**Background**

Panel builders feed rows of single-pole miniature circuit breakers in distribution boards. Wiring each breaker separately is slow. They need an insulated three-phase pin comb busbar, about a metre long, that they can saw to length on site. We make wiring accessories for switchboards.

**Goals**

- Supply 57 breakers in the order L1, L2, L3.
- Carry 80 A continuously at 40 °C and 480 V, 60 Hz. Fed at one end and loaded evenly, lose no more than 12 W.
- Withstand a 10 kA fault and a 6 kV impulse.
- Allow hand sawing after any group of three breakers, at visible marks. Cut ends are made safe without tools; their closures resist a 15 N pull and can be reused.
- Weigh under 1.2 kg, for one-handed fitting.

**Constraints**

- The breakers (UL 489, on 35 mm rail) stand at 18 mm pitch. Their tunnel terminals take flat pins 5 x 1.5 mm, bare for 12 to 14 mm and straight for the last 11 mm. Each pin lies within 0.5 mm of its place at room temperature.
- Each terminal lies in a pocket 3 mm deep and 11 mm wide, reaching 8.5 mm in front of the pin's middle plane and 2.5 mm behind it. Insulation must enter the pocket.
- Free space: 6 mm behind the pins' middle plane, 21 mm in front, 65 mm in height including pins, and 10 mm beyond each end of the 1,026 mm row.
- Pollution degree 3: phases at least 5.5 mm apart through air and 8 mm over surfaces, also at a cut end.
- IP20 when fitted; plastics pass the 960 °C glow wire.
- The bar warms by up to 50 K without straining the pins.
- 20,000 a year, at a middle price. There is money for one press die for the metal parts. Our presses can't punch plastic, and assembly is by hand.

---

## What the row of breakers demands

Each phase needs 19 pins, 54 mm apart, and the three sets interleave at 18 mm. Any pin may be the feed, so every pin and its leg must take 80 A. Three cases size the bar:

- **Full load:** 80 A entering at one end and leaving evenly.
- **Fault:** 10 kA, about 17 kA peak. Thin conductors 7 mm apart would push with 2e-7 x 17,000² / 0.007 = 8.3 N/mm. The three-phase factor and the height of flat strips bring this to an estimated 5.4 N/mm.
- **Sawing:** the cut exposes three live strips in one plane, so the insulation must work there too.

Heights below count from the underside of the bar's floor.

## Three strips in a 65 mm space

Each phase is a flat copper strip, the spine, with legs that end in pins. The pins and the collars around them take 28.5 mm below the floor.

| Arrangement | Result |
|---|---|
| Spines stacked, one above another | Three 12 mm spines, 28.5 mm below, roof and floor give 68 mm: too high. Lower, thicker spines couldn't share the pins' 1.5 mm strip. |
| Spines laminated with film | Compact, but a sawn face has only the film's thickness between phases, not 8 mm. |
| Spines on edge, side by side, in chambers | 21 mm deep and 28.5 mm high. Chosen. |

The spines stand 7 mm apart, centre to centre. Partitions 2 mm thick hang between them and end 7 mm above the floor, where the legs pass beneath.

A bar centred over its pins would reach 11.9 mm behind them at the end caps, and only 6 mm is free. The pins are therefore cranked 7 mm rearward, which leaves 4.9 mm behind and 18.9 mm in front.

## One blank for three phases

Pins welded to a bar would add 57 joints, each of which might carry the feed. One-piece stamped combs have none.

The spine is 12 x 1.5 = 18 mm², or 4.4 A/mm² at the feed. Its 982 mm have 0.94 milliohm, so an even draw loses 80² x 0.00094 / 3 = 2.0 W. The feed leg adds about 0.65 W. Three phases at 70 °C lose 3 x 2.65 x 1.2 = 9.5 W. A spine 8 mm high would lose about 13 W. One of 30 mm² would add 315 g and break the mass limit.

The outer legs first lean to the middle; then all legs make the same rearward crank. Every leg thus leaves the floor's underside at the same place, and one collar suits all. The outer legs' extra crank uses 10.9 mm of strip for 8.3 mm of height. Setting the outer spines 2 mm lower makes up most of this, and one die serves all three.

## Insulating 57 cranked pins

| Sleeves round the pins | Result |
|---|---|
| Moulded in one piece with a metre-long floor | Needs a metre-long mould, and sleeves at the ends would pull on the pins as the floor warms. |
| Separate collars in an extruded floor | Small mould, and each collar can follow its pin. Costs 57 hand operations. Chosen. |

Over 50 K, polycarbonate outgrows copper by about 1.3 mm at each end. A leg slides 0.7 mm each way in its collar, and the collar 0.6 mm in its window. The middle three pins have wider shoulders and narrower windows, and fix the combs lengthwise. A cut length without the middle pins has loose combs, up to 1.3 mm each way, until the terminals centre them. A way for the panel builder to fix all three combs near the middle of such a length must be found before release; the model has none.

The sleeve tapers to 9 x 9 mm and enters the 3 mm deep pocket, with about 1 mm a side for this slide. The pin is bare for 13.5 mm and straight for 11.8 mm.

## Keeping phases apart, also at the saw cut

The shortest air path runs from a middle leg, under a partition, to an outer spine: about 7.9 mm, and about 7.4 mm with the spines' play. Along the bar, I estimate the shortest surface path at 14 mm.

On a sawn face the path crosses the plastic itself. The ribs that guide the spines are therefore staggered: 19.2 mm up on the partition's inner side and 12.2 mm on its outer side. That gives a little over 9 mm.

The end cap sends four fins 8 mm into the chambers, astride the partitions, and closes the direct path between the flush copper ends. Its latch hooks into the last collar beside a leg that leans away. This holds only at the ticks, one after each group of three pins.

## Holding the spines in a fault

The middle spine bears on a partition 7.3 mm below the roof. Alone, the partition would see 5.4 x 7.3 / 0.667 = 59 MPa. It bends until its lower rib meets the outer spine, which leans on the wall. Propped there, it sees 3 x 5.4 x 14.3 / 16 / 0.667 = 22 MPa. Closing the 0.5 mm of play first adds about 13 MPa. Together that is 35 MPa, and hot polycarbonate yields at little over 40 MPa. Partitions 1.5 mm thick, with the spines 6.5 mm apart, would see about 40 + 10 = 50 MPa. The 7 mm from spine to spine keep 1.5 mm between a leaning spine and the 2 mm partition; at pollution degree 3 a narrower gap counts as bridged, and the sawn face would fall short of 8 mm. The 2 mm outer walls are held by the roof and the cover.

## Pieces and how they are made

| Piece | Material | Process | What it asks of the shape |
|---|---|---|---|
| Housing, 1 | PC V0 | Extruded, sawn, ticks engraved | One section, round rib tips, 0.5 mm play for the spines |
| Cover, 1 | PC V0 | Extruded, sawn, windows routed | Flat 1.6 mm floor, window corners of 1.6 mm radius |
| Combs, 3 | Copper ETP | Stamped, then cranked | One thickness, 1.5 mm inside bend radius, flats between bends |
| Collar, 57 | PA6 V0 | Injection moulded | Cored from both ends, 0.6° draft, slides for the barbs |
| End cap, 2 | PC-ABS V0 | Injection moulded | Draft, a slide under the latch, one shape for both ends |

Extrusion suits the long pieces because their section never changes. At 1.14 million collars and 40,000 caps a year, moulds pay. Two comb blanks interleave in the strip, each one's legs between the other's. Polycarbonate is chosen because the partitions may reach about 90 °C. Nothing is bought in finished; there are no screws or springs.

## Putting it together

1. Lay the housing on its roof and stand in L2, L1 and L3 against a slotted gauge.
2. Pass the cover over the pins and snap it onto the housing's lips.
3. Push a collar over each pin until it clicks into its window.
4. Press on both end caps.

In use, pushing on the roof drives the pins home. Lifting the housing pulls the cover, the collars and then the combs, by shoulders that stand on ledges in the collars. Only the terminal screws hold the bar to the breakers.

## Check against the brief

| Target | Verdict |
|---|---|
| 57 pins, 18 mm pitch, L1-L2-L3 | Met |
| Pin 5 x 1.5 mm, bare 12 to 14 mm, straight 11 mm | Met: 13.5 and 11.8 mm |
| Pins within 0.5 mm | Missed on cut lengths without the middle pins: up to 1.3 mm. Otherwise to be tested on a gauge; the fixed pins' play takes about 0.25 mm |
| Sleeve enters the pocket | Met at the pocket's rim: 9.1 of 11 mm wide, 7.8 of 8.5 mm in front, 2.0 of 2.5 mm behind. If the breakers stand fast, the last sleeves shift 1.1 mm and touch; they must then be narrower |
| 80 A at 40 °C | To be tested; estimated rise 43 to 54 K. Above 50 K the slides run out, so the spines need more copper or the slides more room before release |
| Loss up to 12 W | Met by calculation: 9.5 W, or 10.3 W with all the copper at 94 °C |
| 10 kA fault | To be tested, with the bar hot; by calculation the partitions see 35 MPa and yield at little over 40 |
| 6 kV impulse | To be tested |
| 5.5 mm through air | Met: about 7.4 mm. Bare sawn ends can stand 5.0 mm apart, so a cut end needs its cap, whose fins make the path about 8 mm |
| 8 mm over surfaces | As drawn, a little over 9 mm at a sawn face. Not shown with tolerances, as the 1.5 mm gaps have nothing to spare: the spines' play must shrink, or the fins be shown to keep 8 mm |
| Sawing after any group of three | Met: 18 ticks |
| Closures without tools, 15 N, reusable | Fitted by hand; the latch is estimated at 20 N, to be tested, as is reuse. Two caps close one length; a second length needs two more |
| 50 K without straining pins | Missed if the breakers stand fast, and to be tested: the slides take up the insulation's growth, with nothing to spare at the last pins, but the copper itself grows about 0.4 mm there. A question to the buyer: can the breakers shift that far on their rail? |
| Space | Met: 4.9 of 6 mm behind, 18.9 of 21 mm in front, 58.4 of 65 mm high, 5 of 10 mm beyond each end |
| Under 1.2 kg | Met: about 1.03 kg, of which copper is 650 g |
| IP20 and glow wire | To be tested |
| Middle price | Not costed |
| One press die | One blanks all three combs; how to bend the cranks without a second must be settled with the press shop |

Trade-offs I accept:

- Fitting 57 collars by hand is the largest labour item.
- The feed leg runs at 80 / 7.5 = 10.7 A/mm² and relies on the terminal and spine to cool it. This stays open: the 80 A test must measure it, and if it runs too hot, the leg must widen above the collar.
- The sawn face suits 480 V, with little room for a higher rating.

design.py (build123d, millimetres) builds the pieces and their assembly, and ends with product, the parts list, where each made piece names the folder of its shop programs. Its other words: joins: how the copies of a body hold; order: each copy with the way it comes from, and how far; stands: false if it is held, hung or bolted down; mounted: what a wall, door or bench holds; part_of: the larger machine; yearly: how many are made in a year; spec: the ratings, loads, sizes and flows of such a product; tools: tool points with their payload.

FILE: design.py
"""Three-phase pin comb busbar, 57 modules, 80 A, to be cut to length."""
from math import radians, tan

from build123d import *


# The pieces' heights count from the underside of the cover; +y is the rear.
PITCH = 18
PHASES = 3
LEGS = 19
PINS = PHASES * LEGS
GROUP = PHASES * PITCH
LENGTH = PINS * PITCH
DEPTH = 21
HEIGHT = 28.5
SEAM = 4.7
WALL = 2.0  # 23 MPa under the 5.4 N/mm between flat spines in a 10 kA fault
FLOOR = 1.6  # of the cover
PARTITION = 2.0  # 35 MPa in the same fault
WEB = 1.0  # ribs, lips and skirts
PLAY = 0.1  # a side, round a collar in its window
SLACK = 0.3  # against an extruded size
DRAFT = 0.6

# Housing and cover
ROOF_R = 0.8
COVER_R = 0.5
SEAM_R, SEAM_GAP = 0.1, 0.3
HOOK_Z, HOOK, HOOK_LAND = 3.2, 0.7, 0.3  # barbs of lips and skirts
LIP_SPRING = 0.3  # the lips are drawn free, so far into the skirts that they press
PARTITION_Z = 7  # lower edge
MARK_L, MARK_DEEP = 14, 0.2  # ticks that the bar is sawn to length by
MARK_FOOT = 4  # their short part above the seam

# Combs: comb pin 5 x 1.5, bare for 13.5 and straight for 11.8, for the tunnel terminals of UL 489 breakers
PIN_W, COPPER, PIN_L = 5, 1.5, 13.5
PIN_Y = 7
CORNER_R = 0.4
BEND_R = 1.5
CRANK = 40
CRANK_Z = -7.5  # where the pin turns rearward
LAYER = 7  # from spine to spine
SPINE_H = 12  # 18 mm2
SPINE_TOP = 25.2  # of the middle spine
SPINE_DROP = 2  # the outer spines stand lower by what their cranks take, so one blank serves all three
SPINE_END = 5  # beyond the middle of the last leg
SPINE_PLAY = 0.5
ROOT_R = 1.5  # ends above the outer legs' bends
EAR_W, EAR_H = 7.5, 2.5  # shoulders that stand on the collar's ledges

# In 50 K the cover outgrows the copper by 1.3 at each end: a leg slides 0.7 each way in its collar
# and the collar 0.6 in its window. The middle three pins are the fixed point
FLOAT = 0.6
FIXED_EAR_W = 8.6

# Collar: width, front, rear and lower end of each tier
FLANGE_W, FLANGE_FRONT, FLANGE_REAR, FLANGE_Z = 13, -8.7, 9.8, -1.5
STEP_W, STEP_FRONT, STEP_REAR, STEP_Z = 11, -7.5, 9.5, -6
SLEEVE_W, SLEEVE_FRONT, SLEEVE_REAR, MOUTH_Z = 9.2, -2.5, 9.1, -15
MOUTH_W, MOUTH_FRONT, MOUTH_REAR = 9, 0, 9
STEP_CHAMFER = 2
COLLAR_WALL = 1.0
COLLAR_R, FLANGE_R, INNER_R = 0.5, 0.7, 0.25
SPIGOT_W, SPIGOT_D, SPIGOT_H = 10.4, 13.8, 4.2  # carries the sleeve on through the cover and backs the lips
SPIGOT_WALL, SPIGOT_R, SPIGOT_LEAD = 0.7, 1.6, 0.2
SLIT_Y, SLIT_H = 5.9, 1  # frees the spigot's ends as bridges, which spring together with its sides
BARB, BARB_L, BARB_LAND = 0.5, 3, 0.3
THROAT_W, THROAT_FRONT, THROAT_REAR, THROAT_CHAMFER = 6.5, -1.2, 3, 0.2  # between the ledges
GUIDE_H = 3  # ribs behind the comb's shoulders

# End cap
CAP_L = 10
CAP_PLATE = 2
CAP_WALL = 1.2
CAP_R = 0.5
HOOD_Z, PLATE_Z = -0.5, -3.5  # lower edges
CAP_OVER = 5  # length on the housing
CAP_PLAY = 0.2  # a side
FIN_L, FIN_Z, FIN_LEAD = 8, 8.5, 0.3  # reach into the chambers, lower edge, chamfer
GRIP, ROOF_GRIP, GRIP_W, GRIP_LEAD = 0.15, 0.1, 0.8, 2  # friction ribs
GRIP_Z = 25.5  # near the roof, where the profile holds its width best
LATCH_W, LATCH_T, LATCH_Y = 5, 1.4, -2  # beside the last leg, which leans the other way at every tick
LATCH_L, LATCH_REACH = 8, 5.6  # to its tip and its hook's crest, with 0.8 to spare for growth and sawing
LATCH_HOOK, LATCH_ANGLE = 1, 75  # the catch holds 20 N; a harder pull frees the cap for the next cut

SIDE = DEPTH / 2
CEILING = HEIGHT - WALL
SPINE_L = (LEGS - 1) * GROUP + 2 * SPINE_END
INNER_RIB_Z = SPINE_TOP - SPINE_H / 2
OUTER_RIB_Z = SPINE_TOP - SPINE_DROP - SPINE_H + WEB
LEDGE_Z = STEP_Z + COLLAR_WALL
LIP_Z = FLOOR + SLACK
CATCH_Z = FLOOR + 2 * PLAY
WINDOW_W, FIXED_WINDOW_W, WINDOW_D = SPIGOT_W + 2 * FLOAT, SPIGOT_W + 2 * PLAY, SPIGOT_D + 2 * PLAY
CAP_ROOM = CAP_L - CAP_OVER - CAP_PLATE
TIP_Z = MOUTH_Z - PIN_L
KNEE_Z = CRANK_Z - PIN_Y / tan(radians(CRANK))
PIN_STRAIGHT = KNEE_Z - (BEND_R + COPPER / 2) * tan(radians(CRANK / 2)) - TIP_Z
MARKS = [GROUP * i - LENGTH / 2 for i in range(1, LEGS)]
PIN_X = [PITCH * (i - (PINS - 1) / 2) for i in range(PINS)]
UPWARD = (Align.CENTER, Align.MIN)


def make_housing():
    """Extruded channel with a chamber for each phase and barbed lips for the cover."""
    crest = SIDE - WEB + LIP_SPRING
    neck = crest - HOOK - PLAY
    inner = neck - WEB
    slot, outer_top = (COPPER + SPINE_PLAY) / 2, SPINE_TOP - SPINE_DROP
    in_roof, in_wall = CEILING + 1.5 * WEB, SIDE - WEB
    with BuildPart() as housing:
        with BuildSketch(Plane.YZ) as section:
            Polygon((0, HEIGHT), (0, CEILING), (SIDE - WALL, CEILING), (SIDE - WALL, SEAM + WALL),
                    (inner, SEAM + WALL), (inner, LIP_Z), (neck, LIP_Z),
                    (crest, HOOK_Z - HOOK_LAND), (crest, HOOK_Z), (neck, HOOK_Z), (neck, SEAM),
                    (SIDE, SEAM), (SIDE, HEIGHT), align=None)
            seam, roof = section.vertices().group_by(Axis.X)[-1].sort_by(Axis.Y)
            fillet(roof, ROOF_R)
            fillet(section.vertices().sort_by_distance(seam)[0], SEAM_R)
            # Partition, and stops that keep the spines off the roof
            for y, low, width in ((LAYER / 2, PARTITION_Z, PARTITION),
                                  (0, SPINE_TOP + SLACK, WEB), (LAYER, outer_top + SLACK, WEB)):
                with Locations((y, (low + in_roof) / 2)):
                    SlotOverall(in_roof - low, width, rotation=90)
            # Guide ribs, staggered on the partition for 9.5 of creepage across a sawn face
            for y0, y1, z in ((slot, (LAYER + WEB) / 2, INNER_RIB_Z), ((LAYER - WEB) / 2, LAYER - slot, OUTER_RIB_Z),
                              (LAYER + slot, in_wall, OUTER_RIB_Z), (LAYER + slot, in_wall, outer_top - WEB)):
                with Locations(((y0 + y1) / 2, z)):
                    SlotOverall(y1 - y0, WEB)
            mirror(about=Plane.YZ)
        extrude(amount=LENGTH / 2, both=True)
        # A sawing tick after each group of three pins
        for z, length in ((HEIGHT, -MARK_L), (SEAM, MARK_FOOT)):
            with BuildSketch(Plane.XY.offset(z)):
                with Locations([(x, -SIDE) for x in MARKS]):
                    RegularPolygon(MARK_DEEP, 4)
            extrude(amount=length, mode=Mode.SUBTRACT)
    return housing.part


def make_cover():
    """Extruded strip that snaps over the housing's lips, with a window for each collar."""
    inner, top = SIDE - WEB, SEAM - SEAM_GAP
    with BuildPart() as cover:
        with BuildSketch(Plane.YZ) as section:
            Polygon((0, 0), (SIDE, 0), (SIDE, top), (inner, top), (inner - HOOK, HOOK_Z + HOOK_LAND),
                    (inner - HOOK, HOOK_Z), (inner, HOOK_Z), (inner, FLOOR), (0, FLOOR), align=None)
            fillet(section.vertices().sort_by_distance((SIDE, 0))[0], COVER_R)
            fillet(section.vertices().sort_by_distance((SIDE, top))[0], SEAM_R)
            mirror(about=Plane.YZ)
        extrude(amount=LENGTH / 2, both=True)
        # Hidden windows, routed as the shop's punches take no profile
        with BuildSketch():
            with Locations([(x, 0) for x in PIN_X if abs(x) > PITCH]):
                RectangleRounded(WINDOW_W, WINDOW_D, SPIGOT_R)
            with GridLocations(PITCH, 0, PHASES, 1):
                RectangleRounded(FIXED_WINDOW_W, WINDOW_D, SPIGOT_R)
        extrude(amount=FLOOR, mode=Mode.SUBTRACT)
    return cover.part


def leg_path(spine_y):
    """Corners (y, z) of a comb's middle line, from the spine's upper edge to the pin's tip."""
    outer = [(spine_y, SPINE_TOP - SPINE_DROP), (spine_y, LAYER / tan(radians(CRANK))), (0, 0)]
    upper = outer if spine_y else [(0, SPINE_TOP)]
    return [*upper, (0, CRANK_Z), (PIN_Y, KNEE_Z), (PIN_Y, TIP_Z)]


def leg(spine_y, ear_w):
    """A cranked leg with its two shoulders."""
    with BuildPart() as strip:
        with BuildSketch(Plane.YZ):
            with BuildLine():
                FilletPolyline(leg_path(spine_y), radius=BEND_R + COPPER / 2)
            trace(line_width=COPPER)
        extrude(amount=PIN_W / 2, both=True)
        tip = strip.edges().filter_by(Axis.Y).group_by(Axis.Z)[0]
        fillet(tip, CORNER_R)
        with BuildSketch(Plane.XZ):
            with Locations((0, LEDGE_Z)):
                Rectangle(ear_w, EAR_H, align=UPWARD)
        extrude(amount=COPPER / 2, both=True)
        ears = strip.edges().filter_by(Axis.Y).filter_by_position(Axis.Z, LEDGE_Z - PLAY, LEDGE_Z + EAR_H + PLAY)
        fillet(ears, CORNER_R)
    return strip.part


def comb(spine_y):
    """One phase: a copper spine whose legs are cranked into the common row of pins."""
    root = leg_path(spine_y)[0][1] - SPINE_H
    sliding, fixed = leg(spine_y, EAR_W), leg(spine_y, FIXED_EAR_W)
    with BuildPart() as phase:
        with BuildSketch(Plane.XZ.offset(-spine_y)):
            with Locations((0, root)):
                Rectangle(SPINE_L, SPINE_H, align=UPWARD)
        extrude(amount=COPPER / 2, both=True)
        with Locations([(x, 0) for x in PIN_X[1::PHASES] if x]):
            add(sliding)
        add(fixed)
        corners = phase.edges().filter_by(Axis.Y).filter_by_position(Axis.Z, root - PLAY, root + PLAY)
        fillet(corners.sort_by(Axis.X)[1:-1], ROOT_R)
    return phase.part


def make_comb_l1():
    return comb(-LAYER)


def make_comb_l2():
    return comb(0)


def make_comb_l3():
    return comb(LAYER)


def span(width, low, high, inset=0):
    """Corners of a rectangle that is centred across and runs from low to high."""
    half = width / 2 - inset
    return [(-half, low + inset), (half, low + inset), (half, high - inset), (-half, high - inset)]


def collar_bore():
    """The passage from the spigot down, with a ledge for each of the comb's shoulders."""
    with BuildPart() as bore:
        # Room for the cranks
        with BuildSketch(Plane.XY.offset(SPIGOT_H)):
            RectangleRounded(SPIGOT_W, SPIGOT_D, SPIGOT_R)
            offset(amount=SPIGOT_H * tan(radians(DRAFT)) - SPIGOT_WALL)
        extrude(amount=LEDGE_Z - SPIGOT_H, taper=DRAFT)
        with BuildSketch(Plane.YZ):
            with Locations((STEP_FRONT + COLLAR_WALL, LEDGE_Z)):
                RegularPolygon(STEP_CHAMFER, 4)
        extrude(amount=STEP_W / 2, both=True, mode=Mode.SUBTRACT)
        # Throat; its chamfer clears the rounds under the shoulders
        for z, front, inset in ((LEDGE_Z, THROAT_FRONT, -THROAT_CHAMFER), (LEDGE_Z - THROAT_CHAMFER, THROAT_FRONT, 0),
                                (STEP_Z, THROAT_FRONT, 0), (MOUTH_Z, MOUTH_FRONT + COLLAR_WALL, PLAY / 2)):
            with BuildSketch(Plane.XY.offset(z)):
                Polygon(span(THROAT_W, front, THROAT_REAR, inset), align=None)
        loft(ruled=True)
        # Guide ribs keep the pins in one row
        with BuildSketch(*[Plane.YZ.offset(x) for x in (-STEP_W / 2, STEP_W / 2)]):
            with Locations((COPPER / 2 + 2 * PLAY, LEDGE_Z - THROAT_CHAMFER)):
                Polygon((0, 0), (WEB, 0), (WEB, GUIDE_H), (WEB / 2, GUIDE_H), (0, GUIDE_H / 2), align=None)
        extrude(amount=(STEP_W - THROAT_W) / 2, both=True, mode=Mode.SUBTRACT)
    return bore.part


def collar_mouth():
    """The passage from the mouth up; it ends under the flange, behind the spigot."""
    with BuildPart() as mouth:
        with BuildSketch(Plane.XY.offset(MOUTH_Z)) as rim:
            Polygon(span(MOUTH_W, MOUTH_FRONT, MOUTH_REAR, COLLAR_WALL), align=None)
            fillet(rim.vertices(), INNER_R)
        extrude(amount=-MOUTH_Z - COLLAR_WALL, taper=DRAFT)
        # It spares the ledges and guide ribs
        with BuildSketch():
            Polygon(span(MOUTH_W, MOUTH_FRONT, THROAT_REAR - PLAY), align=None)
        extrude(amount=STEP_Z, taper=DRAFT, mode=Mode.SUBTRACT)
    return mouth.part


def make_collar():
    """Stepped sleeve round one pin; its spigot passes through the cover and snaps there."""
    with BuildPart() as step:
        with BuildSketch():
            Polygon(span(STEP_W, STEP_FRONT, STEP_REAR), align=None)
        extrude(amount=STEP_Z, taper=DRAFT)
        chamfer(step.edges().group_by(Axis.Z)[0].sort_by(Axis.Y)[0], STEP_CHAMFER)
        heel = step.edges().group_by(Axis.Z)[0].sort_by(Axis.Y)[-1:]
        fillet(step.edges() - step.edges().group_by(Axis.Z)[-1] - heel, COLLAR_R)
    with BuildPart() as collar:
        # Flange
        with BuildSketch() as flange:
            Polygon(span(FLANGE_W, FLANGE_FRONT, FLANGE_REAR), align=None)
            fillet(flange.vertices(), FLANGE_R)
        extrude(amount=FLANGE_Z, taper=DRAFT)
        fillet(collar.edges().group_by(Axis.Z)[0], COLLAR_R)
        add(step.part)
        # Sleeve
        with BuildSketch(Plane.XY.offset(STEP_Z)) as foot:
            Polygon(span(SLEEVE_W, SLEEVE_FRONT, SLEEVE_REAR), align=None)
            fillet(foot.vertices(), COLLAR_R)
        with BuildSketch(Plane.XY.offset(MOUTH_Z)) as mouth:
            Polygon(span(MOUTH_W, MOUTH_FRONT, MOUTH_REAR), align=None)
            fillet(mouth.vertices(), COLLAR_R)
        loft(ruled=True)
        # Spigot
        with BuildSketch():
            RectangleRounded(SPIGOT_W, SPIGOT_D, SPIGOT_R)
        extrude(amount=SPIGOT_H, taper=DRAFT)
        chamfer(collar.edges().group_by(Axis.Z)[-1], SPIGOT_LEAD)
        add([collar_bore(), collar_mouth()], mode=Mode.SUBTRACT)
        # Bridges at front and rear, away from the leg; their barbs slide along the window's edges
        with BuildSketch(Plane.XY.offset(CATCH_Z)):
            Polygon(span(FLANGE_W, SLIT_Y, SIDE), align=None)
            mirror(about=Plane.XZ)
        extrude(amount=-SLIT_H, mode=Mode.SUBTRACT)
        with BuildSketch(Plane.YZ):
            with Locations((SPIGOT_D / 2, CATCH_Z)):
                Polygon((-PLAY, 0), (BARB, 0), (BARB, BARB_LAND), (-PLAY, SPIGOT_H - SPIGOT_LEAD - CATCH_Z), align=None)
            mirror(about=Plane.YZ)
        extrude(amount=BARB_L / 2, both=True)
    return collar.part


def rib(face, grip):
    """Side view of a friction rib in the cap, with its lead-in."""
    root = face + CAP_PLAY + PLAY
    return [(CAP_ROOM, face - grip), (CAP_ROOM, root), (-CAP_OVER, root), (GRIP_LEAD - CAP_OVER, face - grip)]


def make_end_cap():
    """Hood on an end plate; x = 0 meets the end of the housing, which lies toward -x."""
    side, roof = SIDE + CAP_PLAY, HEIGHT + CAP_PLAY
    inside = Plane.YZ.offset(CAP_ROOM)
    with BuildPart() as cap:
        with BuildSketch(inside) as plate:
            Polygon(span(2 * (side + CAP_WALL), PLATE_Z, roof + CAP_WALL), align=None)
            fillet(plate.vertices(), CAP_R)
        extrude(amount=CAP_PLATE, taper=DRAFT)
        fillet(cap.edges().group_by(Axis.X)[-1], CAP_R / 2)
        with BuildSketch(inside) as hood:
            Polygon(span(2 * (side + CAP_WALL), HOOD_Z, roof + CAP_WALL), align=None)
            Polygon(span(2 * side, HOOD_Z, roof), align=None, mode=Mode.SUBTRACT)
            fillet(hood.vertices().sort_by(Axis.Y)[-4:], CAP_R)
        extrude(amount=CAP_PLATE - CAP_L, taper=DRAFT)
        # Floor, open under the latch, and two webs; the sawn face stops on them
        astride = (PARTITION + CAP_WALL) / 2 + CAP_PLAY
        with BuildSketch(inside):
            with GridLocations(LAYER + 2 * astride, 0, 2, 1):
                Polygon(span(CAP_WALL, FIN_Z, roof + CAP_WALL / 2), align=None)
            Polygon(span(2 * side + CAP_WALL, LIP_Z, LIP_Z + CAP_WALL), align=None)
            with Locations((LATCH_Y, 0)):
                Polygon(span(LATCH_W + 2 * WEB, 0, SPIGOT_H), align=None, mode=Mode.SUBTRACT)
        extrude(amount=-CAP_ROOM, taper=DRAFT)
        # Fins astride each partition part the spines where they are sawn flush, and keep the cap square
        clear = WEB / 2 + CAP_PLAY
        with BuildSketch(inside):
            with GridLocations(LAYER + 2 * astride, 0, 2, 1):
                Polygon(span(CAP_WALL, OUTER_RIB_Z + clear, CEILING), align=None)
            with GridLocations(LAYER - 2 * astride, 0, 2, 1):
                Polygon(span(CAP_WALL, FIN_Z, INNER_RIB_Z - clear), align=None)
        extrude(amount=-CAP_ROOM - FIN_L, taper=DRAFT)
        chamfer(cap.edges().group_by(Axis.X)[0], FIN_LEAD)
        # The latch hooks into the last collar's spigot, so that the two caps trap the housing
        crest = SPIGOT_H - LATCH_HOOK
        with BuildSketch(inside):
            with Locations((LATCH_Y, 0)):
                Polygon(span(LATCH_W, FLOOR, SPIGOT_H + LATCH_T), align=None)
        extrude(amount=-CAP_ROOM - LATCH_L, taper=DRAFT)
        with BuildSketch(Plane.XZ.offset(-LATCH_Y)) as relief:
            Polygon((CAP_ROOM, SPIGOT_H), (LATCH_HOOK / tan(radians(LATCH_ANGLE)) - LATCH_REACH, SPIGOT_H),
                    (-LATCH_REACH, crest), (-LATCH_REACH - HOOK_LAND, crest), (-LATCH_L, SPIGOT_H + 2 * CAP_PLAY),
                    (-LATCH_L, FLOOR), (CAP_ROOM, FLOOR), align=None)
            fillet(relief.vertices().sort_by_distance((CAP_ROOM, SPIGOT_H))[0], CAP_R)
        extrude(amount=(LATCH_W + WEB) / 2, both=True, mode=Mode.SUBTRACT)
        # Two friction ribs spring the side walls apart; a third pinches the roof against the fins
        with BuildSketch(Plane.XY.offset(GRIP_Z)):
            Polygon(rib(SIDE, GRIP), align=None)
            mirror(about=Plane.XZ)
        with BuildSketch(Plane.XZ):
            Polygon(rib(HEIGHT, ROOF_GRIP), align=None)
        extrude(amount=GRIP_W / 2, both=True)
    return cap.part


if __name__ == "__main__":
    collar, end_cap = make_collar(), make_end_cap()
    assembly = Compound(children=[
        Location((0, 0, -TIP_Z)) * make_housing(),  # Housing-1
        Location((0, 0, -TIP_Z)) * make_cover(),  # Cover-1
        Location((-PITCH, 0, -TIP_Z)) * make_comb_l1(),  # Comb L1-1
        Location((0, 0, -TIP_Z)) * make_comb_l2(),  # Comb L2-1
        Location((PITCH, 0, -TIP_Z)) * make_comb_l3(),  # Comb L3-1
        *[Location((x, 0, -TIP_Z)) * collar for x in PIN_X],  # Collar
        Location((-LENGTH / 2, 0, -TIP_Z), (0, 0, 180)) * end_cap,  # End cap-1
        Location((LENGTH / 2, 0, -TIP_Z)) * end_cap,  # End cap-2
    ])

COMBS = ["Comb L1-1", "Comb L2-1", "Comb L3-1"]
COLLARS = [f"Collar-{i + 1}" for i in range(PINS)]
OVER_CRANK = [[0, 0, -10], [0, 3, 0], [0, 0, -30]]
GREY = "#d7d9d6 plastic"
product = {
    "name": "Three-phase pin comb busbar, 57 modules",
    "yearly": 20000,
    "pieces": {
        # Polycarbonate, as the partitions reach about 90 C at full load
        "Housing": {"folder": "housing", "material": "PC V0", "finish": GREY},
        "Cover": {"folder": "cover", "material": "PC V0", "finish": GREY},
        "Comb L1": {"folder": "comb_l1", "material": "copper ETP", "finish": "copper"},
        "Comb L2": {"folder": "comb_l2", "material": "copper ETP", "finish": "copper"},
        "Comb L3": {"folder": "comb_l3", "material": "copper ETP", "finish": "copper"},
        "Collar": {"folder": "collar", "material": "PA6 V0", "finish": GREY},
        "End cap": {"folder": "end_cap", "material": "PC-ABS V0", "finish": GREY},
    },
    "joins": [
        ["Cover-1", "Housing-1", "snap"],
        *[[name, "Cover-1", "snap"] for name in COLLARS],
        ["End cap-1", COLLARS[0], "snap"],
        ["End cap-2", COLLARS[-1], "snap"],
        ["End cap-1", "Housing-1", "press"],
        ["End cap-2", "Housing-1", "press"],
    ],
    "order": [
        {"put": ["Housing-1"]},  # it lies on its roof, and the combs stand in it against a slotted gauge
        {"put": ["Comb L2-1"], "from": [0, 0, -1], "travel": 35},
        {"put": ["Comb L1-1"], "from": [0, 0, -1], "travel": 55},
        {"put": ["Comb L3-1"], "path": [[0, 0, -23], [0, 15, 0]]},
        {"put": ["Cover-1"], "path": OVER_CRANK},
        {"put": COLLARS, "path": OVER_CRANK},  # their barbs then keep the housing's lips hooked
        {"put": ["End cap-1"], "from": [-1, 0, 0], "travel": CAP_L + FIN_L},
        {"put": ["End cap-2"], "from": [1, 0, 0], "travel": CAP_L + FIN_L},
    ],
    "stands": False,
    "mounted": COMBS,  # the breakers' terminals clamp the pins
    "part_of": "distribution board",
    "spec": {
        "mates": [[name, "comb", [x, PIN_Y, PIN_STRAIGHT], [0, 0, 1]] for name, x in zip(COMBS, (-PITCH, 0, PITCH))],
        "swap": {"pull": [0, 0, 1], "grip": "Housing-1", "release": "terminal screws", "live": False, "tools": True},
        "size": [LENGTH + 2 * (CAP_L - CAP_OVER), DEPTH + 2 * (CAP_PLAY + CAP_WALL), HEIGHT + CAP_PLAY + CAP_WALL - TIP_Z],
        "grams": 1030,
        # Loss with 80 A fed at one end and drawn off evenly; IP20 once every pin is in a terminal or covered
        "volts": 480, "amps": 80, "hz": 60, "ka": 10, "bil_kv": 6, "watts_lost": 9.4, "cooling": "AN", "ip": 20,
    },
}
